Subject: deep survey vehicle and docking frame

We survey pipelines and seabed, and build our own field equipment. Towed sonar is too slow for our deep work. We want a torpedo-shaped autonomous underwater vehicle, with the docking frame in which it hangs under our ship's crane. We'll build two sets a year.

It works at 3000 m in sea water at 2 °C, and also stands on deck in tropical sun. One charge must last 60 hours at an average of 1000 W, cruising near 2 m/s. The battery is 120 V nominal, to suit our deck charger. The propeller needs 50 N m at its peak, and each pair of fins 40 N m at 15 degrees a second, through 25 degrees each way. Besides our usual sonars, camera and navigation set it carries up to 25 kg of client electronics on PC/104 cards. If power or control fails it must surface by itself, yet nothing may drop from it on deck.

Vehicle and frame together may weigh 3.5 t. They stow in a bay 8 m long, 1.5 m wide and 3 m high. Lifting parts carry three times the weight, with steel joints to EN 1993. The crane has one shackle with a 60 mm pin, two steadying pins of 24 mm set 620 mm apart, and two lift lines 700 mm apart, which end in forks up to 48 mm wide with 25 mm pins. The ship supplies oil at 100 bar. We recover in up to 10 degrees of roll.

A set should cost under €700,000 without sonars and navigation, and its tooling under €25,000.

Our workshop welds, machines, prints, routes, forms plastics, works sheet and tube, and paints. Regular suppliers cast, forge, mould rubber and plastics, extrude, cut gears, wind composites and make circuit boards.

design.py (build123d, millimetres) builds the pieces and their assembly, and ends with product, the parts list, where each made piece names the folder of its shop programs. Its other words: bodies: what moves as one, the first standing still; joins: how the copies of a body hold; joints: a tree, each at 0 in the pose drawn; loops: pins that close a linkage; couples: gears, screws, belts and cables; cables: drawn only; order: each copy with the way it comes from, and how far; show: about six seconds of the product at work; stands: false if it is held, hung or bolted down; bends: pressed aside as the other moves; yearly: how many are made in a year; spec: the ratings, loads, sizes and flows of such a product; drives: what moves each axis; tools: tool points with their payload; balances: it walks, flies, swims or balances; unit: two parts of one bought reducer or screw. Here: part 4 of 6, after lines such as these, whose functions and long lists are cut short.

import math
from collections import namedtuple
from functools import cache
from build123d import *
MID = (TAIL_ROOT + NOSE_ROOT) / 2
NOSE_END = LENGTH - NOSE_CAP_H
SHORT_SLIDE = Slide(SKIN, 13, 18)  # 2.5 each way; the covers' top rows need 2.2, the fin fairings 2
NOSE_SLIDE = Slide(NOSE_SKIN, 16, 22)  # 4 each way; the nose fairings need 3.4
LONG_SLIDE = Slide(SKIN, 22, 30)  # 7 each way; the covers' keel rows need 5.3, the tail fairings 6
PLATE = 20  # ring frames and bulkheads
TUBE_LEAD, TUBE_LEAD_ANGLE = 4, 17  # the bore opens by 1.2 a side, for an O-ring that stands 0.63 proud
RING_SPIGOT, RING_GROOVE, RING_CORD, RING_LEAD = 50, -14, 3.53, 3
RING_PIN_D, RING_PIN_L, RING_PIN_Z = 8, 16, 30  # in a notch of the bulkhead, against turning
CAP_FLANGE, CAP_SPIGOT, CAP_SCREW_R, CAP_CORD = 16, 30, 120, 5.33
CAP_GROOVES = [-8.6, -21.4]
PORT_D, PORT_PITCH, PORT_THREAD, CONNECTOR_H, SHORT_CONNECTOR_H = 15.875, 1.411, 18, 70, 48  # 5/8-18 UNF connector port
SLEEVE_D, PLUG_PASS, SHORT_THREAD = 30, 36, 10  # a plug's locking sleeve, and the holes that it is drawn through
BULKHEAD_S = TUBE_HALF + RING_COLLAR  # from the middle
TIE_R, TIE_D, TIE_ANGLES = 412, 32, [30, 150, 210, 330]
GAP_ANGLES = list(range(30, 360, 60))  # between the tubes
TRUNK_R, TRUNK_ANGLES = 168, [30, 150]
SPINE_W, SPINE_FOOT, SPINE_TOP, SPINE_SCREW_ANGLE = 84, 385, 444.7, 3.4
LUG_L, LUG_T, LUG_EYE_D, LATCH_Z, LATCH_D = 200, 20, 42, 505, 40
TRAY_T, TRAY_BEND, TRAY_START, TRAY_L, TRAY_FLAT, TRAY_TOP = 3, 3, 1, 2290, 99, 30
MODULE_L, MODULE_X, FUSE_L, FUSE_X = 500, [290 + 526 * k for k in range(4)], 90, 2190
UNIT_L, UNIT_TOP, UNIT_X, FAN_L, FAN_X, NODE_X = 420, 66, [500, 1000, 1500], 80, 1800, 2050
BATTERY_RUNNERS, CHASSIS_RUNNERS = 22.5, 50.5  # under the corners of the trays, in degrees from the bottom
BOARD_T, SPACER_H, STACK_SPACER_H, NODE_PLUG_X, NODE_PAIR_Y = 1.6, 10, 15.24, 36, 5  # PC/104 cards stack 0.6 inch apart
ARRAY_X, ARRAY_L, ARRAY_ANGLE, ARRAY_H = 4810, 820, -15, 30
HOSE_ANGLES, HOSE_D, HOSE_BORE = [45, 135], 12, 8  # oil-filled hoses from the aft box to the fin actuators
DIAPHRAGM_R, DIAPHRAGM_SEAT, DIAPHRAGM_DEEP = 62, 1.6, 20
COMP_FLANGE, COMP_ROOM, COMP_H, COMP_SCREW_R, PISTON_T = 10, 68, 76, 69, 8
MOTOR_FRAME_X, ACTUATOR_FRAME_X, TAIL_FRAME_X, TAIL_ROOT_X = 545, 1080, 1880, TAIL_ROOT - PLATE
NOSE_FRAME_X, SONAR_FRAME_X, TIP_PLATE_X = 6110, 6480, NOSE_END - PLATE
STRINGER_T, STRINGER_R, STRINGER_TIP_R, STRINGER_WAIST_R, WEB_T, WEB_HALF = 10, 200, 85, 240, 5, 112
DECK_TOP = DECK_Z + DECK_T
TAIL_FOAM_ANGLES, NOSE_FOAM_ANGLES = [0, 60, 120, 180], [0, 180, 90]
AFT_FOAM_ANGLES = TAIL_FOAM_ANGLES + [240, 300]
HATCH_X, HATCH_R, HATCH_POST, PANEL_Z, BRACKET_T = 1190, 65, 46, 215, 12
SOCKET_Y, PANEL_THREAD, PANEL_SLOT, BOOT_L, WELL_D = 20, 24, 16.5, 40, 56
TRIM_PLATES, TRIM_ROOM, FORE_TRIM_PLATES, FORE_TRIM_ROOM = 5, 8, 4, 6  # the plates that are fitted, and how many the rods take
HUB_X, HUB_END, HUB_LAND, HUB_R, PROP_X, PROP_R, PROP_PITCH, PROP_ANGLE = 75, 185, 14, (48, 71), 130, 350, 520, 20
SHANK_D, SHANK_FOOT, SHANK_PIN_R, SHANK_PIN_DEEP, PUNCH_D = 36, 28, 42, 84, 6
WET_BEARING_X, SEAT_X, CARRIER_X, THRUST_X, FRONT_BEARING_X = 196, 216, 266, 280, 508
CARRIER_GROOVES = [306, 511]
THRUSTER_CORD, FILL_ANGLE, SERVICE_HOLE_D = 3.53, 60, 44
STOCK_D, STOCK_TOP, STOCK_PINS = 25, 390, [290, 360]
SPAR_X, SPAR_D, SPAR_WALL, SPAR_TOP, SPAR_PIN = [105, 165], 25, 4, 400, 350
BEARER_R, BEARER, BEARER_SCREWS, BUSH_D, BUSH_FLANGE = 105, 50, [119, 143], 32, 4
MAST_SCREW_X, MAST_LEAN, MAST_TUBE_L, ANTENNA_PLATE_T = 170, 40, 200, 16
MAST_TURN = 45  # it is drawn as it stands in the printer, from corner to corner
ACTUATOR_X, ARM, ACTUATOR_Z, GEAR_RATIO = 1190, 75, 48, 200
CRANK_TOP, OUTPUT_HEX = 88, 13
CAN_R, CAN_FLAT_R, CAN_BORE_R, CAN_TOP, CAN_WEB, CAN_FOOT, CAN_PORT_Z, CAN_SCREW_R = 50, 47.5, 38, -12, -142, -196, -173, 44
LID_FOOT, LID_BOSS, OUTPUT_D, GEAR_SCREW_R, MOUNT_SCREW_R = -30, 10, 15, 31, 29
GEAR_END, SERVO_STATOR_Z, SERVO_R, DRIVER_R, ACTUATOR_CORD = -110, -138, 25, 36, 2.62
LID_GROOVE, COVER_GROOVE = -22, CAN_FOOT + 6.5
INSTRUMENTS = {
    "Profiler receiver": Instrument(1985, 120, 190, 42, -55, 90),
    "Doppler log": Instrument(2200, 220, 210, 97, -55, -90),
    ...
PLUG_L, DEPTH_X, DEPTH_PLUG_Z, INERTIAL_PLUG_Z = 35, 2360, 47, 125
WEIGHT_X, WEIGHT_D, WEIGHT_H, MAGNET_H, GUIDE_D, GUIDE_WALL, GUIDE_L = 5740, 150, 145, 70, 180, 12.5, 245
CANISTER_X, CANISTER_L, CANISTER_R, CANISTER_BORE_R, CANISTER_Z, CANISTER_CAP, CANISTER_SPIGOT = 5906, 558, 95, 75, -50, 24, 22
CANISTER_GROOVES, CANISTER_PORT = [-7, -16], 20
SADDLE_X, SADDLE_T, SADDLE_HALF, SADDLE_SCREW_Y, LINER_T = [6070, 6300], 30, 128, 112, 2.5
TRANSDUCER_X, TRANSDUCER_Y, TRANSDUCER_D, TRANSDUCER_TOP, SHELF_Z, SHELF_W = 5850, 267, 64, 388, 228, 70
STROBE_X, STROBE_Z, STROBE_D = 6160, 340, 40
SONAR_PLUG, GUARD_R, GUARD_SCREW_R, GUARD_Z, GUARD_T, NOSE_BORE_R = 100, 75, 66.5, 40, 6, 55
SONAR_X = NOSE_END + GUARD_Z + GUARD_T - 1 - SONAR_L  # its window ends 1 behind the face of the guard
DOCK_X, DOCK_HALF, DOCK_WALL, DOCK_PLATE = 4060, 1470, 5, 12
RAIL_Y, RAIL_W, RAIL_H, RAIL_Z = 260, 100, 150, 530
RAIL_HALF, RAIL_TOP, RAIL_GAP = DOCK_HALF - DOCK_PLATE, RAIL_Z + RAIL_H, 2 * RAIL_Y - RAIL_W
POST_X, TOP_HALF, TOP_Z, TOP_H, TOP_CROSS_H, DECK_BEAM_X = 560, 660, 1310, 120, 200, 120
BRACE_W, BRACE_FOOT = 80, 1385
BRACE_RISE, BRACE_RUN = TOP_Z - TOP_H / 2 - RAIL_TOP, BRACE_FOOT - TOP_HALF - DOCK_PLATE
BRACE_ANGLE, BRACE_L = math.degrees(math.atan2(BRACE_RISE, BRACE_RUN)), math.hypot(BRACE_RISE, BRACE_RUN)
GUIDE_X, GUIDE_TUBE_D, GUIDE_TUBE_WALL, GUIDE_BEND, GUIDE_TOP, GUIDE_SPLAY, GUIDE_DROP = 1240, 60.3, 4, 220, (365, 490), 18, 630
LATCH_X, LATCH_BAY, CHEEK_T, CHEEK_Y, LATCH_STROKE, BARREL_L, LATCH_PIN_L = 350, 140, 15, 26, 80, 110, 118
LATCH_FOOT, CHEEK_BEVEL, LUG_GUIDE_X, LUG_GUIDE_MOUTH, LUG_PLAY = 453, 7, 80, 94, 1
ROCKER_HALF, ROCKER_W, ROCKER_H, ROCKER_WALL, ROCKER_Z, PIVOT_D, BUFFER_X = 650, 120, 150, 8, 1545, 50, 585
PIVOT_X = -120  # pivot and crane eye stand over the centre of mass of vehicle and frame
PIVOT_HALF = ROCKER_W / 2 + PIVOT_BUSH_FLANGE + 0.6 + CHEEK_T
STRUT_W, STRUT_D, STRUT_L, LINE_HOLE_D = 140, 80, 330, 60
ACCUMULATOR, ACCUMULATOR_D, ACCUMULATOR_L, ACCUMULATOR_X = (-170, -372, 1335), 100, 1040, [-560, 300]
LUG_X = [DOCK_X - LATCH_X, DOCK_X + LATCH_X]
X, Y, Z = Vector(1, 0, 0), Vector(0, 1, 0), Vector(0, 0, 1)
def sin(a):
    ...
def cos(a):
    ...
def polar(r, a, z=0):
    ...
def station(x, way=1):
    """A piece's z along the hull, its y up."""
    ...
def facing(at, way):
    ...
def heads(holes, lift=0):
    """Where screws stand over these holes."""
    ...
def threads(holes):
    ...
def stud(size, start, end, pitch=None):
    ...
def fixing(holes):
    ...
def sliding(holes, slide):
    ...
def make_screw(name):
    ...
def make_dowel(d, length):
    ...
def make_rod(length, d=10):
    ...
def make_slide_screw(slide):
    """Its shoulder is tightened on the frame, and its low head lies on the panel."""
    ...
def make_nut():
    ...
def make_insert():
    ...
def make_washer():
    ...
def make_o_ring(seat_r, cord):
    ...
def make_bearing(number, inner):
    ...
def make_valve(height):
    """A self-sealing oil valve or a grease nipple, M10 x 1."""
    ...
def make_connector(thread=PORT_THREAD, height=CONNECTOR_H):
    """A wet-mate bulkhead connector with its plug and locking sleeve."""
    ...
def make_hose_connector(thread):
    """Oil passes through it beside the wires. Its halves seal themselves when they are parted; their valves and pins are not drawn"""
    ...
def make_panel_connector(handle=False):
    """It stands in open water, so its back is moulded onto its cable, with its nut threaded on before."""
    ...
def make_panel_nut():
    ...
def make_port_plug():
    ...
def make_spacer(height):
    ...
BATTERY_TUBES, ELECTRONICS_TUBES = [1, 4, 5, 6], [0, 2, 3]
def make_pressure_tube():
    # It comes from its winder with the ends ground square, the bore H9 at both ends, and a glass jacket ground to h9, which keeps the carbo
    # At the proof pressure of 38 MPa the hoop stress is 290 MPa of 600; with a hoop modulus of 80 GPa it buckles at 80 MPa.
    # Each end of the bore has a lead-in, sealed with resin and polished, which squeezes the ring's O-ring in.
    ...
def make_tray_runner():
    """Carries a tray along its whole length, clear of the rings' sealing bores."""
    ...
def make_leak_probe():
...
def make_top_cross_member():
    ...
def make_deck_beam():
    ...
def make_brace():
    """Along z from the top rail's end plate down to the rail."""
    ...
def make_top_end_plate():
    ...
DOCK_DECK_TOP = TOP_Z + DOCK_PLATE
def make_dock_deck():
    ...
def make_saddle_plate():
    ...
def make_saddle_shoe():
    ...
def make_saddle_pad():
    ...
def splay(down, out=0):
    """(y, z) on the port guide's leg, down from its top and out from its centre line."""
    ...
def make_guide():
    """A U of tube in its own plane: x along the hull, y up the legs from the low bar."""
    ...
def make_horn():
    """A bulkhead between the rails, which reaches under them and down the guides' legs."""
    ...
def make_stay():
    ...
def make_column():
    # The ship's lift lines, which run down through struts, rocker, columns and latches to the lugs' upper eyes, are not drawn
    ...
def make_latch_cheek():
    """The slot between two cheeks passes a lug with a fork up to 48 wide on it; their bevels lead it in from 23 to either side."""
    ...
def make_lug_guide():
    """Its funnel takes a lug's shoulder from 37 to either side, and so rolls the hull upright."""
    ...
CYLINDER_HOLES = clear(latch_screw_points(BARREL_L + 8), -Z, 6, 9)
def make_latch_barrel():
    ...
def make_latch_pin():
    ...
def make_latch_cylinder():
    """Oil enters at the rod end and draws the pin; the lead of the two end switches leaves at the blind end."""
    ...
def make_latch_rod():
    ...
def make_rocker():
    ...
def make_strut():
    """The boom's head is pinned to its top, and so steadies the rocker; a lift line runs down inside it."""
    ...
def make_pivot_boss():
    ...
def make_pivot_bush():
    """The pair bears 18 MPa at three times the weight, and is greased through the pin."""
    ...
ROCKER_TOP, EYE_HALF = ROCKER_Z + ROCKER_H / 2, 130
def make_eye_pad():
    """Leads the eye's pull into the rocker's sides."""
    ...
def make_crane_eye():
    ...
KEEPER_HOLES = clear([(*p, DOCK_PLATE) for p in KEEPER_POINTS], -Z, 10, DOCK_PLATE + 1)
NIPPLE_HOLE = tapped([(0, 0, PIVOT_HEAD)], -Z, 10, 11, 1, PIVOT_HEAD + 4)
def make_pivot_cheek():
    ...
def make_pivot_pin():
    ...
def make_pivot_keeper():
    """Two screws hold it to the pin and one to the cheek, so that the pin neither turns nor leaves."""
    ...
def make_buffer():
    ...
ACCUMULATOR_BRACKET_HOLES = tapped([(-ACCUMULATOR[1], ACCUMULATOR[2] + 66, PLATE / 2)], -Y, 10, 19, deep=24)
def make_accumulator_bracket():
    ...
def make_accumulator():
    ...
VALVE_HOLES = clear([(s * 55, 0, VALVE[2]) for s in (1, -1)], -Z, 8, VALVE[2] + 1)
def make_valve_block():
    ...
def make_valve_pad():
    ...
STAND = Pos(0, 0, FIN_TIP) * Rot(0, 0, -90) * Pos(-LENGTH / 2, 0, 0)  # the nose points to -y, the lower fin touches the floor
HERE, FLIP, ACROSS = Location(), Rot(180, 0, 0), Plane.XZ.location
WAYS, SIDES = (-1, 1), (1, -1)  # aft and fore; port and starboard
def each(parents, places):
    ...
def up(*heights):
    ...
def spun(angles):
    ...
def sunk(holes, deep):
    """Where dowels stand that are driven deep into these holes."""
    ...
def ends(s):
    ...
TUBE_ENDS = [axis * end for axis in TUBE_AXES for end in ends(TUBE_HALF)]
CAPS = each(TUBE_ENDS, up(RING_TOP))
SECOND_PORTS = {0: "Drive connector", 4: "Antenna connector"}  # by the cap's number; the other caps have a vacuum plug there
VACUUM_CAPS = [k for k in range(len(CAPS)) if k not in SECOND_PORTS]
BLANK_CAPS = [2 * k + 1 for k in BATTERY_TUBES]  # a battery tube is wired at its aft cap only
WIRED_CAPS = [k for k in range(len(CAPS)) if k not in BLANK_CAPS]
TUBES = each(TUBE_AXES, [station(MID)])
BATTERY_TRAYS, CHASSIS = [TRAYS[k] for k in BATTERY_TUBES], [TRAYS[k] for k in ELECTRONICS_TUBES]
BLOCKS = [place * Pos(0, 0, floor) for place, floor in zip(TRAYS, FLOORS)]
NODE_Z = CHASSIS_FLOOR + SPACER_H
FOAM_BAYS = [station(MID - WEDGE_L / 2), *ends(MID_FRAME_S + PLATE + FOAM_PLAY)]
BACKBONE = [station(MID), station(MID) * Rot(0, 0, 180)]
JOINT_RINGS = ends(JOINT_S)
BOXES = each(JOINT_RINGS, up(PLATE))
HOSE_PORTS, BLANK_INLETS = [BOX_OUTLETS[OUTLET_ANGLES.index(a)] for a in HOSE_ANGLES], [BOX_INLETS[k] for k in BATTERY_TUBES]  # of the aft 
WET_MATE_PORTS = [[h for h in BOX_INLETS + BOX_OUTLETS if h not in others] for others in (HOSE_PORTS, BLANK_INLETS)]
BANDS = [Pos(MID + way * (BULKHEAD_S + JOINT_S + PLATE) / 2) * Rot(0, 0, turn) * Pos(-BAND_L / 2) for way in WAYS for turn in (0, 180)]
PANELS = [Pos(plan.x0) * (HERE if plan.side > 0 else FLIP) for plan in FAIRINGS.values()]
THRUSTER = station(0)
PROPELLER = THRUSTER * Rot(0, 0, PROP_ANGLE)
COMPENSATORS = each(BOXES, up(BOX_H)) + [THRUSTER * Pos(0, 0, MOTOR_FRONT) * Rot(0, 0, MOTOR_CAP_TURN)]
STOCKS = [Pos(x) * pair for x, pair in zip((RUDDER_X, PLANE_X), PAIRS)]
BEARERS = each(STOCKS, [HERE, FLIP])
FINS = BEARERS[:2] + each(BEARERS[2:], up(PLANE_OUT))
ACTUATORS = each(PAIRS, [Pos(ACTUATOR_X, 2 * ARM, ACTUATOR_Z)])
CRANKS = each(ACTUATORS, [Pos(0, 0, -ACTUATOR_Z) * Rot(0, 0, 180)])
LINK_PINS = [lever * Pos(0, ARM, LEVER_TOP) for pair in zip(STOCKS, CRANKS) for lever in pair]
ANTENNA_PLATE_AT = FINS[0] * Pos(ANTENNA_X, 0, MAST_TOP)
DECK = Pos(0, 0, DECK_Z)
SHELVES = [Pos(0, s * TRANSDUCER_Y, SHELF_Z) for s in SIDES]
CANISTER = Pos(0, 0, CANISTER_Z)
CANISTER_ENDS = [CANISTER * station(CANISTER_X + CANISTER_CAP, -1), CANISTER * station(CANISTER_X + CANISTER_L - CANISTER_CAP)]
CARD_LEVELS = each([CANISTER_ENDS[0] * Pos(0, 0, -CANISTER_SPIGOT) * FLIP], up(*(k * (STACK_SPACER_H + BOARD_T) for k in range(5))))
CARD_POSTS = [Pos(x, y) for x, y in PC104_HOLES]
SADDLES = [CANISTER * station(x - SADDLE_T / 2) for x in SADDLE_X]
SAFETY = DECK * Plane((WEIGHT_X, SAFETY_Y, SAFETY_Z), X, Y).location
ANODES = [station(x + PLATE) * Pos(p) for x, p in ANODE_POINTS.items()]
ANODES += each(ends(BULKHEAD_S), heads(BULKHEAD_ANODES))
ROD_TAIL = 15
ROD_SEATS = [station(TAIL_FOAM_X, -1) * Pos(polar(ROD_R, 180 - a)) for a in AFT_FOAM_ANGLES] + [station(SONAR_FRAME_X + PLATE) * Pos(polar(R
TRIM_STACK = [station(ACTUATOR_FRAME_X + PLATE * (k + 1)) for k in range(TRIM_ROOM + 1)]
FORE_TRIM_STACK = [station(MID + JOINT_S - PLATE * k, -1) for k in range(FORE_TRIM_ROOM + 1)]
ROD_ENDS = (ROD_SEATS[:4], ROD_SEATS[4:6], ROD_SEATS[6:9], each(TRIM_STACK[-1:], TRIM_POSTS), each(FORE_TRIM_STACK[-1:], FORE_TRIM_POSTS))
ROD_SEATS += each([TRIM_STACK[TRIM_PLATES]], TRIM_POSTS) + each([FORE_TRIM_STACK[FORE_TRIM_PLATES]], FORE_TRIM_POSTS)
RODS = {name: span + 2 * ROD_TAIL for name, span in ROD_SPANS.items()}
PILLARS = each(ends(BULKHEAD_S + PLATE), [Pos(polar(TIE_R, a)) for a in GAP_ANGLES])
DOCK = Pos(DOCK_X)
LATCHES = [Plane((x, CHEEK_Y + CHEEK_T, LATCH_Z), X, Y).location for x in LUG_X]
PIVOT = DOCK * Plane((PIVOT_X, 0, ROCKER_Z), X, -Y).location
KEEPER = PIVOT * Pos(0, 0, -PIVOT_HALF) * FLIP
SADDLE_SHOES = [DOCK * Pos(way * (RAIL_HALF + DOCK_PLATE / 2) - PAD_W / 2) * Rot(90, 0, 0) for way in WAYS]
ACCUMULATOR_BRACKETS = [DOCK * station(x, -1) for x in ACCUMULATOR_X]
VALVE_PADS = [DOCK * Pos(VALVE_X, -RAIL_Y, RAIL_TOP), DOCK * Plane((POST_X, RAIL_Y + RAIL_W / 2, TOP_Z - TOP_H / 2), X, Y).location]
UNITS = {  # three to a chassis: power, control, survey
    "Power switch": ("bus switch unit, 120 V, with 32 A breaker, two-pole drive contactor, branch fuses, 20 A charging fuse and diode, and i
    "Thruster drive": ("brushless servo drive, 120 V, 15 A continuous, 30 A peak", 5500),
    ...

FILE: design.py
PANEL_SLIDES = {"Fin slide screw": SHORT_SLIDE, "Tail slide screw": LONG_SLIDE, "Nose slide screw": NOSE_SLIDE}
COVER_SLIDES = {"Cover slide screw": SHORT_SLIDE, "Keel slide screw": LONG_SLIDE}
ON_DECK = lambda names: [h for name in names for h in INSTRUMENT_SCREWS[name]]

AT = {
    # centre section
    "Mid frame": [station(MID + s - PLATE / 2) for s in MID_FRAME_MIDDLES],
    "Pressure tube": TUBES,
    "Tray runner": [tube * Rot(0, 0, s * (BATTERY_RUNNERS if k in BATTERY_TUBES else CHASSIS_RUNNERS)) for k, tube in enumerate(TUBES) for s in SIDES],
    "Leak probe": TUBES,
    "Tube ring": TUBE_ENDS,
    "Ring seal": each(TUBE_ENDS, up(RING_GROOVE)),
    "Ring pin": each(TUBE_ENDS, sunk(RING_PIN_HOLE, RING_PIN_L / 2)),
    "Tube cap": CAPS,
    "Cap seal": each(CAPS, up(*CAP_GROOVES)),
    "Cap screw": each(CAPS, heads(CAP_SCREW_HOLES)),
    "Cap connector": [CAPS[k] * heads(CAP_PORTS)[1 - k % 2] for k in WIRED_CAPS],
    "Blanking plug": [CAPS[k] * heads(CAP_PORTS)[0] for k in BLANK_CAPS] + each(BOXES[1:], heads(BLANK_INLETS)),
    **{name: [CAPS[k] * heads(CAP_PORTS)[0]] for k, name in SECOND_PORTS.items()},
    "Vacuum plug": [CAPS[k] * heads(CAP_PORTS)[k % 2] for k in VACUUM_CAPS] + [CANISTER_ENDS[1] * heads(CANISTER_PORT_HOLE)[0]],
    "Core foam": each(FOAM_BAYS, spun(TRUNK_ANGLES)),
    "Filler foam": each(FOAM_BAYS, spun(a for a in GAP_ANGLES if a not in TRUNK_ANGLES)),
    "Side foam": each(FOAM_BAYS, spun(TIE_ANGLES)),
    "Spine foam": each(FOAM_BAYS, spun((90, 270))),
    "Tie bar": [station(MID) * Pos(polar(TIE_R, a)) for a in TIE_ANGLES],
    "Spine": BACKBONE[:1],
    "Keel": BACKBONE[1:],
    "Spine screw": each(BACKBONE, heads(SPINE_MID_HOLES)),
    "Lifting lug": [Pos(x, LUG_T / 2, SPINE_TOP) * ACROSS for x in LUG_X],
    "Lug screw": each(BACKBONE[:1], heads(SPINE_LUG_HOLES)),
    "Bulkhead": ends(BULKHEAD_S),
    "Pillar stud": each(PILLARS, up((PILLAR_STUD - PLATE) / 2)),
    "Pillar": PILLARS,
    "Joint ring": JOINT_RINGS,
    "Pillar screw": each(JOINT_RINGS, heads(JOINT_PILLAR_HOLES)),
    "Joint dowel": each(JOINT_RINGS, [Pos(p + Z * 4) for p in JOINT_DOWELS]),
    "Joint screw": each(JOINT_RINGS, heads(JOINT_SCREW_HOLES)),
    "Battery tray": BATTERY_TRAYS,
    "Chassis": CHASSIS,
    "Tray block": BLOCKS,
    "Block screw": each(BLOCKS, heads(BLOCK_SCREW_HOLES)),
    "Tray screw": each(BLOCKS, heads(block_foot_holes(-TRAY_T))),
    "Battery module": each(BATTERY_TRAYS, [Pos(x) for x in MODULE_X]),
    "Fuse unit": each(BATTERY_TRAYS, [Pos(FUSE_X)]),
    "Module screw": each(BATTERY_TRAYS, heads(TRAY_FLOOR_HOLES)),
    **{name: [place] for name, place in zip(UNITS, each(CHASSIS, [Pos(x) for x in UNIT_X]))},
    "Chassis fan": each(CHASSIS, [Pos(FAN_X)]),
    "Unit screw": each(CHASSIS, heads(CHASSIS_FLOOR_HOLES)),
    "Node spacer": each(CHASSIS, heads(CHASSIS_BOARD_HOLES)),
    "Node board": each(CHASSIS, [Pos(NODE_X, 0, NODE_Z)]),
    "Node screw": each(CHASSIS, heads(CHASSIS_BOARD_HOLES, SPACER_H + BOARD_T)),
    **{name: [plan.place] for name, plan in COVERS.items()},
    "Cover screw": each([plan.place for plan in COVERS.values()], heads(fixing(COVER_HOLES))),
    **{name: each([plan.place for plan in COVERS.values()], heads(sliding(COVER_HOLES, slide))) for name, slide in COVER_SLIDES.items()},
    "Sidescan array": [Pos(ARRAY_X) * Rot(0, 0, turn) * Rot(ARRAY_ANGLE, 0, 0) for turn in (0, 180)],
    "Array screw": [plan.place * p for plan in COVERS.values() for p in heads(plan.holes[len(COVER_HOLES) :])],
    "Aft band": BANDS[:2],
    "Band": BANDS[2:],

    "Band screw": each(BANDS, heads(BAND_HOLES)),
    # junction boxes and compensators
    "Junction box": BOXES,
    "Box screw": each(BOXES, heads(BOX_SCREW_HOLES)),
    "Box valve": each(BOXES, heads(BOX_VALVES)),
    "Box connector": [box * p for box, holes in zip(BOXES, WET_MATE_PORTS) for p in heads(holes)],
    "Hose connector": each(BOXES[:1], heads(HOSE_PORTS)),
    "Terminal block": BOXES,
    "Terminal screw": each(BOXES, heads(TERMINAL_HOLES)),
    "Diaphragm": COMPENSATORS,
    "Compensator piston": each(COMPENSATORS, up(DIAPHRAGM_DEEP)),
    "Compensator spring": each(COMPENSATORS, up(DIAPHRAGM_DEEP + PISTON_T)),
    "Compensator cap": COMPENSATORS,
    "Compensator screw": each(COMPENSATORS, heads(COMPENSATOR_SCREW_HOLES)),
    # frames, foam and fairings
    **{name: [station(x)] for name, x in zip(("Motor frame", "Actuator frame", "Tail frame", "Tail root", "Nose root", "Nose frame", "Sonar frame", "Tip plate"), (*TAIL_FRAMES, *NOSE_FRAMES, TIP_PLATE_X))},
    **{name: [Rot(a, 0, 0) * Pos(0, 0, -STRINGER_T / 2) for a in TIE_ANGLES] for name in ("Tail stringer", "Nose stringer")},
    "Fairing cleat": CLEATS,
    "Tail web": [Pos(0, y) * ACROSS for y in (WEB_Y, WEB_T - WEB_Y)],
    **{name: [Rot(a - 90, 0, 0) for a in angles] for name, angles in zip(FOAMS, (AFT_FOAM_ANGLES, TAIL_FOAM_ANGLES, *[NOSE_FOAM_ANGLES[:2], NOSE_FOAM_ANGLES[2:]] * 2))},
    **{name: each(seats, up(ROD_TAIL)) for name, seats in zip(RODS, ROD_ENDS)},
    "Trim weight": TRIM_STACK[:TRIM_PLATES],
    "Fore trim weight": FORE_TRIM_STACK[:FORE_TRIM_PLATES],
    "Rod washer": ROD_SEATS,
    "Rod nut": each(ROD_SEATS, up(2)),
    "Anode": ANODES,
    "Anode screw": each(ANODES, heads(anode_holes())),
    **{name: [place] for name, place in zip(FAIRINGS, PANELS)},
    "Fairing screw": [place * p for plan, place in zip(FAIRINGS.values(), PANELS) for p in heads(fixing(plan.screws))],
    **{name: [place * p for plan, place in zip(FAIRINGS.values(), PANELS) for p in heads(sliding(plan.screws, slide))] for name, slide in PANEL_SLIDES.items()},
    "Nose cap": [station(NOSE_END)],
    "Nose guard": [station(NOSE_END + GUARD_Z)],
    "Guard screw": each([station(NOSE_END + GUARD_Z)], heads(GUARD_HOLES)),
    "Service panel": [Pos(HATCH_X, 0, PANEL_Z)],
    "Isolating plug": [Pos(HATCH_X, -SOCKET_Y, PANEL_TOP)],
    "Charging socket": [Pos(HATCH_X, SOCKET_Y, PANEL_TOP)],
    "Panel nut": [Pos(HATCH_X, way * SOCKET_Y, PANEL_Z) for way in WAYS],
    "Hatch": [HERE],
    "Hatch screw": heads(HATCH_HOLES),
    # thruster
    **{name: [THRUSTER] for name in ("Seal housing", "Tail ring", "Aft carrier", "Motor tube", "Front carrier", "Thruster stator", "Seal seat")},
    **{name: [PROPELLER] for name in ("Propeller shaft", "Hub", "Spinner", "Key", "Circlip", "Thruster rotor", "Seal head")},
    **{name: each([THRUSTER], up(THRUST_X, THRUST_X + 15)) for name in ("Thrust bearing inner", "Thrust bearing outer")},
    **{f"{name} bearing {side}": each([THRUSTER], up(x)) for name, x in (("Wet", WET_BEARING_X), ("Shaft", FRONT_BEARING_X)) for side in ("inner", "outer")},
    "Carrier seal": each([THRUSTER], up(*CARRIER_GROOVES)),
    "Housing seal": each([THRUSTER], up(SEAL_GROOVE)),
    "Seal housing screw": each([THRUSTER], heads(SEAL_SCREW_HOLES)),
    "Motor tube screw": each([THRUSTER], heads(MOTOR_TUBE_HOLES)),
    "Motor screw": each([THRUSTER], heads(MOTOR_SCREW_HOLES)),
    "Thruster connector": each([THRUSTER], heads(MOTOR_PORTS[:1])),
    "Fill plug": each([THRUSTER], heads(MOTOR_PORTS[1:])) + each(ACTUATORS, heads(FILL_PORT)),
    "Propeller blade": [PROPELLER * Plane((0, 0, PROP_X), Z, s * Y).location for s in SIDES],
    "Blade dowel": each([PROPELLER], sunk(HUB_PIN_HOLES, SHANK_PIN_DEEP - 2)),
    "Lock washer": [PROPELLER],
    "Spinner screw": each([PROPELLER], [facing((0, 0, SPINNER_SEAT - LOCK_T), -Z)]),
    # fins
    "Rudder bearer": BEARERS[:2],
    "Plane bearer": BEARERS[2:],
    "Bearer screw": [station(ACTUATOR_FRAME_X) * p for p in heads(BEARER_HOLES)] + [station(MOTOR_FRAME_X + PLATE, -1) * p for p in heads(BEARER_HOLES)],
    "Stock bush": each(BEARERS, [Pos(0, 0, BEARER_R) * FLIP]),
    "Rudder stock": STOCKS[:1],
    "Plane stock": STOCKS[1:],
    "Tiller": STOCKS,
    "Stock collar": each(STOCKS, [FLIP]),
    "Stock pin": each(BEARERS, sunk(HUB_PIN_HOLE, 41)),
    "Fin blade": FINS,
    "Blade pin": each(FINS, sunk(cross_pins(0, STOCK_PINS, 20), 38)),
    "Fin spar": each(FINS, [Pos(x) for x in SPAR_X]),
    "Spar screw": each(BEARERS, [facing((x, SPAR_D / 2 + 12, SPAR_SET_Z), Y) for x in SPAR_X]),
    "Mast fin": FINS[:1],
    "Fixed fin": FINS[1:],
    "Spar pin": each(FINS, sunk(cross_pins(SPAR_X[1], [SPAR_PIN], 20), 38)),
    "Mast": each(FINS[:1], spun([-MAST_TURN])),
    "Mast tube": each(FINS[:1], [Plane(MAST_KNEE, -X, -Z).location, Plane(MAST_KNEE, MAST_WAY.cross(Y), MAST_WAY).location]),
    "Mast insert": each(FINS[:1], heads(MAST_HOLES)),
    "Mast screw": each(FINS[:1], heads(MAST_FOOT_HOLES)),
    "Antenna plate": [ANTENNA_PLATE_AT],
    "Antenna": each([ANTENNA_PLATE_AT], up(ANTENNA_PLATE_T)),
    "Antenna screw": each([ANTENNA_PLATE_AT], heads(ANTENNA_PLATE_FOOT_HOLES)),
    "Antenna plate screw": each([ANTENNA_PLATE_AT], heads(ANTENNA_PLATE_TOP_HOLES)),
    # fin actuators
    **{name: ACTUATORS for name in ("Actuator bracket", "Actuator lid", "Actuator can", "Actuator cover", "Gearbox", "Gearbox output", "Gearbox input", "Servo stator", "Servo rotor", "Encoder head", "Encoder ring")},
    **{name: each(ACTUATORS, up(OUTPUT_BEARING_Z)) for name in ("Output bearing inner", "Output bearing outer")},
    "Lip seal": each(ACTUATORS, [Pos(0, 0, LID_BOSS - 9), Pos(0, 0, LID_BOSS - 9) * FLIP]),
    "Actuator seal": each(ACTUATORS, up(LID_GROOVE, COVER_GROOVE)),
    "Gearbox screw": each(ACTUATORS, heads(GEAR_HOLES)),
    "Lid screw": each(ACTUATORS, heads(LID_SCREW_HOLES)),
    "Actuator cover screw": each(ACTUATORS, heads(COVER_SCREW_HOLES)),
    "Mount screw": each(ACTUATORS, heads(MOUNT_HOLES)),
    "Driver spacer": each(ACTUATORS, [facing(p, -Z) for p in DRIVER_POINTS]),
    "Fin driver": each(ACTUATORS, [Pos(0, 0, CAN_WEB - SPACER_H) * FLIP]),
    "Driver screw": each(ACTUATORS, [facing(p - Z * (SPACER_H + BOARD_T), -Z) for p in DRIVER_POINTS]),
    "Actuator connector": each(ACTUATORS, heads(CAN_PORT)),
    "Stop pin": each(ACTUATORS, [Pos(p) for p in STOP_PINS]),
    "Crank": CRANKS,
    "Crank screw": each(CRANKS, [facing((0, -OUTPUT_HEX / 2 - 10, CRANK_SCREW_Z), -Y)]),
    "Rudder link": [LINK_PINS[0] * Pos(0, 0, 1)],
    "Plane link": [LINK_PINS[2] * Pos(0, 0, 1)],
    "Link bush": LINK_PINS,
    "Link pin": LINK_PINS,
    # payload
    "Tail deck": [DECK],
    "Nose deck": [DECK],
    "Deck screw": each([DECK], heads(TAIL_DECK_FEET + NOSE_DECK_FEET)),
    **{name: [DECK * Pos(plan.x)] for name, plan in INSTRUMENTS.items()},
    "Instrument screw": each([DECK], heads(ON_DECK(("Profiler receiver", "Profiler source", *NOSE_INSTRUMENTS)) + MAGNET_SCREW_HOLES)),
    "Inertial unit": [Pos(INSTRUMENTS["Doppler log"].x, 0, DECK_TOP)],
    "Inertial screw": each([DECK], heads(INSTRUMENT_SCREWS["Doppler log"], INERTIAL_FLANGE)),
    "Depth sensor": [Pos(DEPTH_X, 0, DECK_TOP)],
    "Foot screw": each([DECK], heads(DEPTH_SCREW_HOLES)),
    "Shelf": SHELVES,
    "Transducer": each(SHELVES, [Pos(TRANSDUCER_X, 0, BRACKET_T)]),
    "Transducer screw": each(SHELVES, heads(SHELF_HOLES, TRANSDUCER_FOOT)),
    "Strobe": [Pos(STROBE_X, 0, STROBE_Z)],
    "Strobe screw": each([Pos(STROBE_X, 0, STROBE_Z)], heads(STROBE_HOLES)),
    "Forward sonar": [station(SONAR_X)],
    "Sonar spacer": [station(SONAR_FRAME_X + PLATE)],
    "Sonar screw": each([station(SONAR_FRAME_X)], heads(SONAR_SCREW_HOLES)),
    "Weight guide": [DECK * Pos(WEIGHT_X)],
    "Pin sleeve": [SAFETY],
    "Safety pin": [SAFETY],
    "Guide screw": each([DECK], heads(GUIDE_SCREW_HOLES)),
    "Release magnet": [DECK * Pos(WEIGHT_X)],
    "Drop weight": [DECK * Pos(WEIGHT_X, 0, -MAGNET_H)],
    "Canister tube": [CANISTER * station(CANISTER_X + CANISTER_CAP)],
    "Canister end": CANISTER_ENDS,
    "Canister seal": each(CANISTER_ENDS, up(*CANISTER_GROOVES)),
    "Canister screw": each(CANISTER_ENDS, heads(CANISTER_SCREW_HOLES)),
    "Canister connector": [CANISTER_ENDS[0] * heads(CANISTER_PORT_HOLE)[0]],
    "Card spacer": each(CARD_LEVELS[:4], CARD_POSTS),
    "Computer card": each(CARD_LEVELS[:3], up(STACK_SPACER_H)),
    "Video card": each(CARD_LEVELS[3:4], up(STACK_SPACER_H)),
    "Card screw": each(CARD_LEVELS[4:], CARD_POSTS),
    "Canister fan": CARD_LEVELS[:1],
    "Fan screw": each(CARD_LEVELS[:1], heads(CARD_FAN_HOLES)),
    "Canister probe": CARD_LEVELS[:1],
    "Canister saddle": SADDLES,
    "Canister clamp": SADDLES,
    "Clamp liner": [CANISTER * Pos(x - SADDLE_T / 2) * Rot(turn, 0, 0) for x in SADDLE_X for turn in (-90, 90)],
    "Clamp screw": each(SADDLES, heads(CLAMP_HOLES)),
    # docking frame
    "Rail": [DOCK * Pos(0, s * RAIL_Y, RAIL_Z + RAIL_H / 2) * station(0) for s in SIDES],
    "Cross member": [DOCK * Pos(way * x, 0, RAIL_Z + RAIL_H / 2) * ACROSS for way in WAYS for x in (LATCH_X - (LATCH_BAY + RAIL_W) / 2, LATCH_X + (LATCH_BAY + RAIL_W) / 2, RAIL_HALF - RAIL_W / 2)],
    "Post": [DOCK * Pos(way * POST_X, s * RAIL_Y, RAIL_TOP + POST_L / 2) for way in WAYS for s in SIDES],
    "Top rail": [DOCK * Pos(0, s * RAIL_Y, TOP_Z - TOP_H / 2) * station(0) for s in SIDES],
    "Top cross member": [DOCK * Pos(way * (TOP_HALF - RAIL_W / 2), 0, TOP_Z - TOP_CROSS_H / 2) * ACROSS for way in WAYS],
    "Deck beam": [DOCK * Pos(way * DECK_BEAM_X, 0, TOP_Z - TOP_H / 2) * ACROSS for way in WAYS],
    "Top end plate": [DOCK * station(way * TOP_HALF, way) for way in WAYS],
    "Brace": [DOCK * Plane((way * (BRACE_FOOT - BRACE_RUN / 2), s * RAIL_Y, RAIL_TOP + BRACE_RISE / 2), (way * sin(BRACE_ANGLE), 0, cos(BRACE_ANGLE)), (way * cos(BRACE_ANGLE), 0, -sin(BRACE_ANGLE))).location for way in WAYS for s in SIDES],
    "Dock deck": [DOCK * Pos(0, 0, TOP_Z)],
    "Saddle plate": [DOCK * station(way * RAIL_HALF, way) for way in WAYS],
    "Saddle shoe": SADDLE_SHOES,
    "Saddle pad": SADDLE_SHOES,
    "Horn": [DOCK * station(way * GUIDE_X - DOCK_PLATE / 2) for way in WAYS],
    "Stay": [DOCK * station(-s * DOCK_PLATE / 2, s) for s in SIDES],
    "Guide": [DOCK * Plane((0, s * splay(GUIDE_DROP)[0], splay(GUIDE_DROP)[1]), X, (0, -cos(GUIDE_SPLAY), -s * sin(GUIDE_SPLAY))).location for s in SIDES],
    "Column": [Pos(x) for x in LUG_X],
    "Latch cheek": [Pos(x) * turn * Pos(0, CHEEK_Y + CHEEK_T) * ACROSS for x in LUG_X for turn in spun((0, 180))],
    "Lug guide": [station(x + way * LUG_GUIDE_X, way) for x in LUG_X for way in WAYS],
    **{name: LATCHES for name in ("Latch barrel", "Latch pin", "Latch cylinder", "Latch rod")},
    "Latch screw": each(LATCHES, heads(CYLINDER_HOLES)),
    "Pivot cheek": [DOCK * Pos(PIVOT_X, y) * ACROSS for y in (PIVOT_HALF, CHEEK_T - PIVOT_HALF)],
    "Rocker": [DOCK * Pos(0, 0, ROCKER_Z) * station(0)],
    "Pivot boss": [PIVOT],
    "Pivot bush": each([PIVOT, PIVOT * FLIP], up(ROCKER_W / 2)),
    "Strut": [Pos(x, 0, ROCKER_TOP + STRUT_L / 2) * turn for x, turn in zip(LUG_X, spun((0, 180)))],
    "Eye pad": [DOCK * Pos(PIVOT_X, 0, ROCKER_TOP)],
    "Crane eye": [DOCK * Pos(PIVOT_X, PLATE / 2) * ACROSS],
    "Pivot pin": [PIVOT],
    "Grease nipple": each([PIVOT], heads(NIPPLE_HOLE)),
    "Pivot keeper": [KEEPER],
    "Keeper screw": each([KEEPER], heads(KEEPER_HOLES)),
    "Buffer": [DOCK * Pos(way * BUFFER_X, 0, DOCK_DECK_TOP) for way in WAYS],
    "Accumulator bracket": ACCUMULATOR_BRACKETS,
    "Accumulator": [DOCK * Pos(ACCUMULATOR) * station(0)],
    "Accumulator screw": each(ACCUMULATOR_BRACKETS, heads(ACCUMULATOR_BRACKET_HOLES)),
    "Valve pad": VALVE_PADS,
    "Valve block": each(VALVE_PADS, up(CHEEK_T)),
    "Valve screw": each(VALVE_PADS, heads(VALVE_HOLES, CHEEK_T)),
}

# All screws and studs are A4-80. Those in the frames are set with zinc paste in bare threads, which bonds each frame to the next and to the anodes;
# the anodes lie on bare spots. All the others are set with thread locker.
SCREWS = {
    "ISO4762 M3x6": ["Node screw", "Driver screw", "Card screw"],
    "ISO4762 M3x8": ["Fan screw"],
    "ISO4762 M4x12": ["Gearbox screw"],
    "ISO4762 M4x20": ["Actuator cover screw"],
    "ISO4762 M4x45": ["Terminal screw"],
    "ISO4762 M5x20": ["Compensator screw"],
    "ISO4762 M5x25": ["Antenna plate screw"],
    "ISO4762 M6x20": ["Mount screw", "Strobe screw", "Hatch screw", "Transducer screw"],
    "ISO4762 M6x25": ["Guide screw", "Foot screw"],
    "ISO4762 M6x30": ["Box screw", "Seal housing screw"],
    "ISO4762 M6x40": ["Block screw"],
    "ISO4762 M6x60": ["Guard screw"],
    "ISO4762 M6x130": ["Latch screw"],
    "ISO4762 M8x25": ["Deck screw"],
    "ISO4762 M8x30": ["Cap screw", "Motor screw", "Instrument screw", "Mast screw"],
    "ISO4762 M8x35": ["Bearer screw", "Anode screw"],
    "ISO4762 M8x40": ["Inertial screw"],
    "ISO4762 M8x100": ["Sonar screw"],
    "ISO4762 M8x120": ["Valve screw"],
    "ISO4762 M8x180": ["Clamp screw"],
    "ISO4762 M10x25": ["Keeper screw"],
    "ISO4762 M10x70": ["Spinner screw"],
    "ISO4762 M12x40": ["Joint screw"],
    "ISO4762 M12x60": ["Spine screw"],
    "ISO10642 M4x20": ["Lid screw"],
    "ISO10642 M5x25": ["Antenna screw"],
    "ISO10642 M6x16": ["Cover screw", "Band screw", "Fairing screw", "Array screw"],
    "ISO10642 M6x20": ["Motor tube screw"],
    "ISO10642 M6x35": ["Canister screw"],
    "ISO10642 M12x40": ["Pillar screw"],
    "ISO10642 M12x80": ["Lug screw"],
    "ISO7380 M6x12": ["Module screw", "Unit screw", "Tray screw"],
    "ISO4026 M6x10": ["Crank screw"],
    "ISO4026 M8x12": ["Spar screw"],
    "ISO4026 M10x16": ["Accumulator screw"],
}
SCREW_SIZE = {name: size for size, names in SCREWS.items() for name in names}
# Pins that stand in the sea are grooved; they are drawn as they sit
DOWELS = {"Ring pin": (RING_PIN_D, RING_PIN_L), "Joint dowel": (10, 32), "Blade dowel": (8, 80), "Stock pin": (6, 40), "Blade pin": (6, 36), "Spar pin": (6, 36), "Stop pin": (10, 32)}
# O-rings are drawn stretched in their grooves; they are AS568-270, -369, -252, -236, -149 and -255, 90 Shore A
O_RINGS = {"Ring seal": (RING_SEAT_R, RING_CORD), "Cap seal": (CAP_SEAT_R, CAP_CORD), "Carrier seal": (CARRIER_SEAT_R, THRUSTER_CORD), "Housing seal": (SEAL_SEAT_R, THRUSTER_CORD), "Actuator seal": (CAN_SEAT_R, ACTUATOR_CORD), "Canister seal": (CANISTER_SEAT_R, THRUSTER_CORD)}
SLIDE_SCREWS = {**COVER_SLIDES, **PANEL_SLIDES}


def placed(name, piece):
    return [STAND * place * piece for place in AT[name]]


def screws(name):
    return placed(name, make_screw(SCREW_SIZE[name]))


if __name__ == "__main__":
    assembly = Compound(children=[
        *placed("Mid frame", make_mid_frame()),  # Mid frame
        *placed("Pressure tube", make_pressure_tube()),  # Pressure tube
        *placed("Tray runner", make_tray_runner()),  # Tray runner
        *placed("Leak probe", make_leak_probe()),  # Leak probe
        *placed("Tube ring", make_tube_ring()),  # Tube ring
        *placed("Ring seal", make_o_ring(*O_RINGS["Ring seal"])),  # Ring seal
        *placed("Ring pin", make_dowel(*DOWELS["Ring pin"])),  # Ring pin
        *placed("Tube cap", make_tube_cap()),  # Tube cap
        *placed("Cap seal", make_o_ring(*O_RINGS["Cap seal"])),  # Cap seal
        *screws("Cap screw"),  # Cap screw
        *placed("Cap connector", make_connector()),  # Cap connector
        *placed("Blanking plug", make_port_plug()),  # Blanking plug
        *placed("Drive connector", make_connector()),  # Drive connector
        *placed("Antenna connector", make_connector()),  # Antenna connector
        *placed("Vacuum plug", make_port_plug()),  # Vacuum plug
        *placed("Core foam", make_core_foam()),  # Core foam
        *placed("Filler foam", make_filler_foam()),  # Filler foam
        *placed("Side foam", make_side_foam()),  # Side foam
        *placed("Spine foam", make_spine_foam()),  # Spine foam
        *placed("Tie bar", make_tie_bar()),  # Tie bar
        *placed("Spine", make_spine()),  # Spine
        *placed("Keel", make_keel()),  # Keel
        *screws("Spine screw"),  # Spine screw
        *placed("Lifting lug", make_lifting_lug()),  # Lifting lug
        *screws("Lug screw"),  # Lug screw
        *placed("Bulkhead", make_bulkhead()),  # Bulkhead
        *placed("Pillar stud", make_rod(PILLAR_STUD, 16)),  # Pillar stud
        *placed("Pillar", make_pillar()),  # Pillar
        *placed("Joint ring", make_joint_ring()),  # Joint ring
        *screws("Pillar screw"),  # Pillar screw
        *placed("Joint dowel", make_dowel(*DOWELS["Joint dowel"])),  # Joint dowel
        *screws("Joint screw"),  # Joint screw
        *placed("Battery tray", make_battery_tray()),  # Battery tray
        *placed("Chassis", make_chassis()),  # Chassis
        *placed("Tray block", make_tray_block()),  # Tray block
        *screws("Block screw"),  # Block screw
        *screws("Tray screw"),  # Tray screw
        *placed("Battery module", make_battery_module()),  # Battery module
        *placed("Fuse unit", make_fuse_unit()),  # Fuse unit
        *screws("Module screw"),  # Module screw
        *placed("Power switch", make_electronics_unit(coil_socket=True)),  # Power switch
        *placed("Thruster drive", make_electronics_unit()),  # Thruster drive
        *placed("Power converter", make_electronics_unit()),  # Power converter
        *placed("Mission computer", make_electronics_unit()),  # Mission computer
        *placed("Radio unit", make_electronics_unit()),  # Radio unit
        *placed("Modem unit", make_electronics_unit()),  # Modem unit
        *placed("Multibeam processor", make_electronics_unit()),  # Multibeam processor
        *placed("Sidescan processor", make_electronics_unit()),  # Sidescan processor
        *placed("Data logger", make_electronics_unit()),  # Data logger
        *placed("Chassis fan", make_chassis_fan()),  # Chassis fan
        *screws("Unit screw"),  # Unit screw
        *placed("Node spacer", make_spacer(SPACER_H)),  # Node spacer
        *placed("Node board", make_node_board()),  # Node board
        *screws("Node screw"),  # Node screw
        *placed("Fore port cover", make_fore_port_cover()),  # Fore port cover
        *placed("Fore starboard cover", make_fore_starboard_cover()),  # Fore starboard cover
        *placed("Aft port cover", make_aft_port_cover()),  # Aft port cover
        *placed("Aft starboard cover", make_aft_starboard_cover()),  # Aft starboard cover
        *screws("Cover screw"),  # Cover screw
        *placed("Cover slide screw", make_slide_screw(SLIDE_SCREWS["Cover slide screw"])),  # Cover slide screw
        *placed("Keel slide screw", make_slide_screw(SLIDE_SCREWS["Keel slide screw"])),  # Keel slide screw
        *placed("Sidescan array", make_sidescan_array()),  # Sidescan array
        *screws("Array screw"),  # Array screw
        *placed("Aft band", make_band()),  # Aft band
        *placed("Band", make_band()),  # Band
        *screws("Band screw"),  # Band screw
        *placed("Junction box", make_junction_box()),  # Junction box
        *screws("Box screw"),  # Box screw
        *placed("Box valve", make_valve(28)),  # Box valve
        *placed("Box connector", make_connector(height=SHORT_CONNECTOR_H)),  # Box connector
        *placed("Hose connector", make_hose_connector(PORT_THREAD)),  # Hose connector
        *placed("Terminal block", make_terminal_block()),  # Terminal block
        *screws("Terminal screw"),  # Terminal screw
        *placed("Diaphragm", make_diaphragm()),  # Diaphragm
        *placed("Compensator piston", make_compensator_piston()),  # Compensator piston
        *placed("Compensator spring", make_compensator_spring()),  # Compensator spring
        *placed("Compensator cap", make_compensator_cap()),  # Compensator cap
        *screws("Compensator screw"),  # Compensator screw
        *placed("Motor frame", make_motor_frame()),  # Motor frame
        *placed("Actuator frame", make_actuator_frame()),  # Actuator frame
        *placed("Tail frame", make_tail_frame()),  # Tail frame
        *placed("Tail root", make_tail_root()),  # Tail root
        *placed("Nose root", make_nose_root()),  # Nose root
        *placed("Nose frame", make_nose_frame()),  # Nose frame
        *placed("Sonar frame", make_sonar_frame()),  # Sonar frame
        *placed("Tip plate", make_tip_plate()),  # Tip plate
        *placed("Tail stringer", make_tail_stringer()),  # Tail stringer
        *placed("Nose stringer", make_nose_stringer()),  # Nose stringer
        *placed("Fairing cleat", make_fairing_cleat()),  # Fairing cleat
        *placed("Tail web", make_tail_web()),  # Tail web
        *placed("Aft foam", make_aft_foam()),  # Aft foam

        *placed("Tail foam", make_tail_foam()),  # Tail foam
        *placed("Nose foam", make_nose_foam()),  # Nose foam
        *placed("Crown foam", make_crown_foam()),  # Crown foam
        *placed("Bow foam", make_bow_foam()),  # Bow foam
        *placed("Strobe foam", make_strobe_foam()),  # Strobe foam
        *placed("Tail rod", make_rod(RODS["Tail rod"])),  # Tail rod
        *placed("Aft rod", make_rod(RODS["Aft rod"])),  # Aft rod
        *placed("Nose rod", make_rod(RODS["Nose rod"])),  # Nose rod
        *placed("Trim rod", make_rod(RODS["Trim rod"])),  # Trim rod
        *placed("Fore trim rod", make_rod(RODS["Fore trim rod"])),  # Fore trim rod
        *placed("Trim weight", make_trim_weight()),  # Trim weight
        *placed("Fore trim weight", make_fore_trim_weight()),  # Fore trim weight
        *placed("Rod washer", make_washer()),  # Rod washer
        *placed("Rod nut", make_nut()),  # Rod nut
        *placed("Anode", make_anode()),  # Anode
        *screws("Anode screw"),  # Anode screw
        *placed("Upper fin fairing", make_upper_fin_fairing()),  # Upper fin fairing
        *placed("Lower fin fairing", make_lower_fin_fairing()),  # Lower fin fairing
        *placed("Upper tail fairing", make_upper_tail_fairing()),  # Upper tail fairing
        *placed("Lower tail fairing", make_lower_tail_fairing()),  # Lower tail fairing
        *placed("Upper nose fairing", make_upper_nose_fairing()),  # Upper nose fairing
        *placed("Lower nose fairing", make_lower_nose_fairing()),  # Lower nose fairing
        *screws("Fairing screw"),  # Fairing screw
        *placed("Fin slide screw", make_slide_screw(SLIDE_SCREWS["Fin slide screw"])),  # Fin slide screw
        *placed("Tail slide screw", make_slide_screw(SLIDE_SCREWS["Tail slide screw"])),  # Tail slide screw
        *placed("Nose slide screw", make_slide_screw(SLIDE_SCREWS["Nose slide screw"])),  # Nose slide screw
        *placed("Nose cap", make_nose_cap()),  # Nose cap
        *placed("Nose guard", make_nose_guard()),  # Nose guard
        *screws("Guard screw"),  # Guard screw
        *placed("Service panel", make_service_panel()),  # Service panel
        *placed("Isolating plug", make_panel_connector(handle=True)),  # Isolating plug
        *placed("Charging socket", make_panel_connector()),  # Charging socket
        *placed("Panel nut", make_panel_nut()),  # Panel nut
        *placed("Hatch", make_hatch()),  # Hatch
        *screws("Hatch screw"),  # Hatch screw
        *placed("Seal housing", make_seal_housing()),  # Seal housing
        *placed("Tail ring", make_tail_ring()),  # Tail ring
        *placed("Aft carrier", make_aft_carrier()),  # Aft carrier
        *placed("Motor tube", make_motor_tube()),  # Motor tube
        *placed("Front carrier", make_front_carrier()),  # Front carrier
        *placed("Thruster stator", make_thruster_stator()),  # Thruster stator
        *placed("Seal seat", make_seal_seat()),  # Seal seat
        *placed("Propeller shaft", make_propeller_shaft()),  # Propeller shaft
        *placed("Hub", make_hub()),  # Hub
        *placed("Spinner", make_spinner()),  # Spinner
        *placed("Key", make_key()),  # Key
        *placed("Circlip", make_circlip()),  # Circlip
        *placed("Thruster rotor", make_thruster_rotor()),  # Thruster rotor
        *placed("Seal head", make_seal_head()),  # Seal head
        *placed("Thrust bearing inner", make_bearing(6205, inner=True)),  # Thrust bearing inner
        *placed("Thrust bearing outer", make_bearing(6205, inner=False)),  # Thrust bearing outer
        *placed("Wet bearing inner", make_bearing(6004, inner=True)),  # Wet bearing inner
        *placed("Wet bearing outer", make_bearing(6004, inner=False)),  # Wet bearing outer
        *placed("Shaft bearing inner", make_bearing(6004, inner=True)),  # Shaft bearing inner
        *placed("Shaft bearing outer", make_bearing(6004, inner=False)),  # Shaft bearing outer
        *placed("Carrier seal", make_o_ring(*O_RINGS["Carrier seal"])),  # Carrier seal
        *placed("Housing seal", make_o_ring(*O_RINGS["Housing seal"])),  # Housing seal
        *screws("Seal housing screw"),  # Seal housing screw
        *screws("Motor tube screw"),  # Motor tube screw
        *screws("Motor screw"),  # Motor screw
        *placed("Thruster connector", make_connector(height=SHORT_CONNECTOR_H)),  # Thruster connector
        *placed("Fill plug", make_port_plug()),  # Fill plug
        *placed("Propeller blade", make_propeller_blade()),  # Propeller blade
        *placed("Blade dowel", make_dowel(*DOWELS["Blade dowel"])),  # Blade dowel
        *placed("Lock washer", make_lock_washer()),  # Lock washer
        *screws("Spinner screw"),  # Spinner screw
        *placed("Rudder bearer", make_rudder_bearer()),  # Rudder bearer
        *placed("Plane bearer", make_plane_bearer()),  # Plane bearer
        *screws("Bearer screw"),  # Bearer screw
        *placed("Stock bush", make_stock_bush()),  # Stock bush
        *placed("Rudder stock", make_rudder_stock()),  # Rudder stock
        *placed("Plane stock", make_plane_stock()),  # Plane stock
        *placed("Tiller", make_tiller()),  # Tiller
        *placed("Stock collar", make_stock_collar()),  # Stock collar
        *placed("Stock pin", make_dowel(*DOWELS["Stock pin"])),  # Stock pin
        *placed("Fin blade", make_fin_blade()),  # Fin blade
        *placed("Blade pin", make_dowel(*DOWELS["Blade pin"])),  # Blade pin
        *placed("Fin spar", make_fin_spar()),  # Fin spar
        *screws("Spar screw"),  # Spar screw
        *placed("Mast fin", make_mast_fin()),  # Mast fin
        *placed("Fixed fin", make_fixed_fin()),  # Fixed fin
        *placed("Spar pin", make_dowel(*DOWELS["Spar pin"])),  # Spar pin
        *placed("Mast", make_mast()),  # Mast
        *placed("Mast tube", make_mast_tube()),  # Mast tube
        *placed("Mast insert", make_insert()),  # Mast insert
        *screws("Mast screw"),  # Mast screw
        *placed("Antenna plate", make_antenna_plate()),  # Antenna plate
        *placed("Antenna", make_antenna()),  # Antenna
        *screws("Antenna screw"),  # Antenna screw
        *screws("Antenna plate screw"),  # Antenna plate screw
        *placed("Actuator bracket", make_actuator_bracket()),  # Actuator bracket
        *placed("Actuator lid", make_actuator_lid()),  # Actuator lid
        *placed("Actuator can", make_actuator_can()),  # Actuator can
        *placed("Actuator cover", make_actuator_cover()),  # Actuator cover
        *placed("Gearbox", make_gearbox()),  # Gearbox
        *placed("Gearbox output", make_gearbox_output()),  # Gearbox output
        *placed("Gearbox input", make_gearbox_input()),  # Gearbox input
        *placed("Servo stator", make_servo_stator()),  # Servo stator
        *placed("Servo rotor", make_servo_rotor()),  # Servo rotor
        *placed("Encoder head", make_encoder_head()),  # Encoder head
        *placed("Encoder ring", make_encoder_ring()),  # Encoder ring
        *placed("Output bearing inner", make_bearing(6002, inner=True)),  # Output bearing inner
        *placed("Output bearing outer", make_bearing(6002, inner=False)),  # Output bearing outer
        *placed("Lip seal", make_lip_seal()),  # Lip seal
        *placed("Actuator seal", make_o_ring(*O_RINGS["Actuator seal"])),  # Actuator seal
        *screws("Gearbox screw"),  # Gearbox screw
        *screws("Lid screw"),  # Lid screw
        *screws("Actuator cover screw"),  # Actuator cover screw
        *screws("Mount screw"),  # Mount screw
        *placed("Driver spacer", make_spacer(SPACER_H)),  # Driver spacer
        *placed("Fin driver", make_fin_driver()),  # Fin driver
        *screws("Driver screw"),  # Driver screw
        *placed("Actuator connector", make_hose_connector(SHORT_THREAD)),  # Actuator connector
        *placed("Stop pin", make_dowel(*DOWELS["Stop pin"])),  # Stop pin
        *placed("Crank", make_crank()),  # Crank
        *screws("Crank screw"),  # Crank screw
        *placed("Rudder link", make_rudder_link()),  # Rudder link
        *placed("Plane link", make_plane_link()),  # Plane link
        *placed("Link bush", make_link_bush()),  # Link bush
        *placed("Link pin", make_shoulder_screw()),  # Link pin
        *placed("Tail deck", make_tail_deck()),  # Tail deck
        *placed("Nose deck", make_nose_deck()),  # Nose deck
        *screws("Deck screw"),  # Deck screw
        *placed("Profiler receiver", make_instrument("Profiler receiver")),  # Profiler receiver
        *placed("Doppler log", make_instrument("Doppler log")),  # Doppler log
        *placed("Profiler source", make_instrument("Profiler source")),  # Profiler source
        *placed("Multibeam head", make_instrument("Multibeam head")),  # Multibeam head
        *placed("Camera", make_instrument("Camera")),  # Camera
        *placed("Lamp", make_instrument("Lamp")),  # Lamp
        *screws("Instrument screw"),  # Instrument screw
        *placed("Inertial unit", make_inertial_unit()),  # Inertial unit
        *screws("Inertial screw"),  # Inertial screw
        *placed("Depth sensor", make_depth_sensor()),  # Depth sensor
        *screws("Foot screw"),  # Foot screw
        *placed("Shelf", make_shelf()),  # Shelf
        *placed("Transducer", make_transducer()),  # Transducer
        *screws("Transducer screw"),  # Transducer screw
        *placed("Strobe", make_strobe()),  # Strobe
        *screws("Strobe screw"),  # Strobe screw
        *placed("Forward sonar", make_forward_sonar()),  # Forward sonar
        *placed("Sonar spacer", make_sonar_spacer()),  # Sonar spacer
        *screws("Sonar screw"),  # Sonar screw
        *placed("Weight guide", make_weight_guide()),  # Weight guide
        *placed("Pin sleeve", make_pin_sleeve()),  # Pin sleeve
        *placed("Safety pin", make_safety_pin()),  # Safety pin
        *screws("Guide screw"),  # Guide screw
        *placed("Release magnet", make_release_magnet()),  # Release magnet
        *placed("Drop weight", make_drop_weight()),  # Drop weight
        *placed("Canister tube", make_canister_tube()),  # Canister tube
        *placed("Canister end", make_canister_end()),  # Canister end
        *placed("Canister seal", make_o_ring(*O_RINGS["Canister seal"])),  # Canister seal
        *screws("Canister screw"),  # Canister screw
        *placed("Canister connector", make_connector()),  # Canister connector
        *placed("Card spacer", make_spacer(STACK_SPACER_H)),  # Card spacer
        *placed("Computer card", make_computer_card()),  # Computer card
        *placed("Video card", make_computer_card()),  # Video card
        *screws("Card screw"),  # Card screw
        *placed("Canister fan", make_canister_fan()),  # Canister fan
        *screws("Fan screw"),  # Fan screw
        *placed("Canister probe", make_canister_probe()),  # Canister probe
        *placed("Canister saddle", make_canister_saddle()),  # Canister saddle
        *placed("Canister clamp", make_canister_clamp()),  # Canister clamp
        *placed("Clamp liner", make_clamp_liner()),  # Clamp liner
        *screws("Clamp screw"),  # Clamp screw
        *placed("Rail", make_rail()),  # Rail
        *placed("Cross member", make_cross_member()),  # Cross member
        *placed("Post", make_post()),  # Post
        *placed("Top rail", make_top_rail()),  # Top rail
        *placed("Top cross member", make_top_cross_member()),  # Top cross member
        *placed("Deck beam", make_deck_beam()),  # Deck beam
        *placed("Top end plate", make_top_end_plate()),  # Top end plate
        *placed("Brace", make_brace()),  # Brace
        *placed("Dock deck", make_dock_deck()),  # Dock deck
        *placed("Saddle plate", make_saddle_plate()),  # Saddle plate
        *placed("Saddle shoe", make_saddle_shoe()),  # Saddle shoe
        *placed("Saddle pad", make_saddle_pad()),  # Saddle pad
        *placed("Horn", make_horn()),  # Horn
        *placed("Stay", make_stay()),  # Stay
        *placed("Guide", make_guide()),  # Guide
        *placed("Column", make_column()),  # Column
        *placed("Latch cheek", make_latch_cheek()),  # Latch cheek
        *placed("Lug guide", make_lug_guide()),  # Lug guide
        *placed("Latch barrel", make_latch_barrel()),  # Latch barrel
        *placed("Latch pin", make_latch_pin()),  # Latch pin
        *placed("Latch cylinder", make_latch_cylinder()),  # Latch cylinder
        *placed("Latch rod", make_latch_rod()),  # Latch rod
        *screws("Latch screw"),  # Latch screw
        *placed("Pivot cheek", make_pivot_cheek()),  # Pivot cheek
        *placed("Rocker", make_rocker()),  # Rocker
        *placed("Pivot boss", make_pivot_boss()),  # Pivot boss
        *placed("Pivot bush", make_pivot_bush()),  # Pivot bush
        *placed("Strut", make_strut()),  # Strut
        *placed("Eye pad", make_eye_pad()),  # Eye pad
        *placed("Crane eye", make_crane_eye()),  # Crane eye
        *placed("Pivot pin", make_pivot_pin()),  # Pivot pin
        *placed("Grease nipple", make_valve(14)),  # Grease nipple
        *placed("Pivot keeper", make_pivot_keeper()),  # Pivot keeper
        *screws("Keeper screw"),  # Keeper screw
        *placed("Buffer", make_buffer()),  # Buffer
        *placed("Accumulator bracket", make_accumulator_bracket()),  # Accumulator bracket
        *placed("Accumulator", make_accumulator()),  # Accumulator
        *screws("Accumulator screw"),  # Accumulator screw
        *placed("Valve pad", make_valve_pad()),  # Valve pad
        *placed("Valve block", make_valve_block()),  # Valve block
        *screws("Valve screw"),  # Valve screw
    ])  # fmt: skip


# ================================================================ the product
def point(*p):
    return [round(v, 3) for v in (STAND * Pos(*p)).position]


def heading(v):
    return [round(b - a, 5) for a, b in zip(STAND.position, (STAND * Pos(Vector(v).normalized())).position)]


def ids(name, *which):
    """The copies of a piece, all or by their index."""
    return [f"{name}-{k + 1}" for k in which or range(len(AT[name]))]


def share(name, k, n):
    """The k-th of n equal shares of a piece's copies."""
    size = len(AT[name]) // n
    return ids(name, *range(k * size, (k + 1) * size))


def one(name, k=0):
    return f"{name}-{k + 1}"


def made(material, finish, *names, **more):
    return {name: {"folder": name.lower().replace(" ", "_"), "material": material, "finish": finish, **more} for name in names}


def bought(name, what, finish, material, grams, holes=(), male=()):
    entry = {"bought": what, "finish": finish, "material": material, "grams": grams}
    return {name: {**entry, "threads": threads(holes) + list(male)} if holes or male else entry}


ALUMINIUM, SHEET_ALUMINIUM, STAINLESS, TITANIUM, STEEL, ACETAL = "aluminium 6061-T6", "aluminium 5052-H32", "stainless steel 316", "titanium grade 2", "structural steel S355", "acetal (POM)"
YELLOW, FIN_YELLOW, RED, RUST, BLACK, ANODISED = "#f2cb0c plastic", "#eeb018 plastic", "#8a1626 paint", "#4a2622 paint", "black plastic", "black anodised aluminium"
CONNECTOR = "wet-mate bulkhead connector 5/8-18 with plug, 600 V, 50 A power contacts and screened signal pairs"
LONG_PORT, SHORT_PORT, VALVE_PORT = stud(PORT_D, 0, -PORT_THREAD, PORT_PITCH), stud(PORT_D, 0, -SHORT_THREAD, PORT_PITCH), stud(10, 0, -8, 1)
PANEL_PORT = stud(PORT_D, 0, -PANEL_THREAD, PORT_PITCH)
HOSE_CONNECTOR = f"oil-filled hose connector 5/8-18, 4 way, with {HOSE_BORE} mm oil way, self-sealing when parted"
GEARBOX, ENCODER, CYLINDER = f"planetary gearbox 52 mm, {GEAR_RATIO}:1, 70% efficient, 42 N m, 60 peak, hexagon output", "absolute magnetic ring encoder, 5 V", f"hydraulic cylinder 25/12 x {LATCH_STROKE}, spring extended, 100 bar, with front flange and two end switches"
THRUSTER_MOTOR, SERVO_MOTOR = "frameless brushless motor 140 x 175, 120 V, 2 N m/A, 25 N m, with Hall sensors", "frameless brushless motor 50 x 24, 24 V 60 W, 0.2 N m/A, 5 ohm, with Hall sensors"
FACE_SEAL, HALF_GROOVED = "mechanical face seal DIN 24960, 24 mm", ("Ring pin", "Joint dowel", "Stop pin")
WET_BEARING = "full ceramic ball bearing 6004, zirconia, open, for sea water"
PIECES = {
    **bought("Pressure tube", f"filament-wound carbon and epoxy tube 280 x 240 x 2280, hoop modulus 80 GPa, glass jacket, ground, polished lead-ins {TUBE_LEAD} x {TUBE_LEAD_ANGLE} deg, proof-tested to 38 MPa", "#202224 plastic", "carbon fibre laminate", 57700),
    **made("PVC", "grey plastic", "Tray runner"),
    **made(TITANIUM, "titanium", "Tube ring", "Tube cap"),
    **made(ALUMINIUM, "aluminium", "Mid frame", "Tray block", "Motor frame", "Nose frame", "Sonar frame", "Tip plate", "Tail stringer", "Nose stringer", "Tail web", "Actuator bracket", "Service panel", "Shelf", "Tail deck", "Nose deck", "Rudder bearer", "Plane bearer", "Weight guide", "Pin sleeve", "Fairing cleat", "Sonar spacer"),
    **made(ALUMINIUM, ANODISED, "Bulkhead", "Seal housing", "Aft carrier", "Motor tube", "Front carrier", "Hub", "Spinner", "Actuator lid", "Actuator can", "Actuator cover", "Canister tube", "Canister end"),
    **made(ALUMINIUM, ANODISED, "Joint ring", threads=threads(JOINT_RING_HOLES)),
    **{name: made(ALUMINIUM, "aluminium", name, threads=threads(holes))[name] for name, holes in (("Actuator frame", ACTUATOR_FRAME_HOLES), ("Tail frame", TAIL_FRAME_HOLES), ("Tail root", TAIL_ROOT_HOLES), ("Nose root", NOSE_ROOT_HOLES))},
    **made(ALUMINIUM, "aluminium", "Spine", "Keel", threads=threads(end_taps(TIE_R))),
    **made(ALUMINIUM, "aluminium", "Tie bar", threads=threads(TIE_BAR_HOLES)),
    **made(ALUMINIUM, "aluminium", "Pillar", threads=threads(PILLAR_HOLES)),
    **made(STAINLESS, "stainless steel", "Lifting lug", "Propeller shaft", "Rudder stock", "Plane stock", "Tiller", "Crank", "Stock collar", "Fin spar", "Mast tube", "Rudder link", "Plane link", "Nose guard", "Latch pin", "Pivot pin", "Pivot keeper"),
    **made("stainless steel 304", "stainless steel", "Compensator spring"),
    **made(SHEET_ALUMINIUM, "aluminium", "Battery tray", "Chassis"),
    **made(SHEET_ALUMINIUM, "black paint", "Band"),
    **made(SHEET_ALUMINIUM, "#f2cb0c paint", "Aft band", folder="band"),
    **made("ASA", YELLOW, *COVERS, *FAIRINGS, "Tail ring"),
    **made("ASA", FIN_YELLOW, "Fin blade", "Fixed fin", "Mast fin"),
    **made("PA12", "#eeb018 paint", "Mast"),
    **made("PA12", "#f2cb0c paint", "Hatch"),
    **made("PA12", "black paint", "Propeller blade"),
    **made(ACETAL, BLACK, "Junction box", "Compensator cap", "Nose cap", "Antenna plate"),
    **made("phenolic laminate", "#6b4423 plastic", "Canister saddle", "Canister clamp"),
    **made(ACETAL, "white plastic", "Compensator piston", "Stock bush"),
    **made("rubber EPDM", "black rubber", "Clamp liner", "Saddle pad"),
    **made("FR4", "green plastic", "Node board", "Fin driver"),
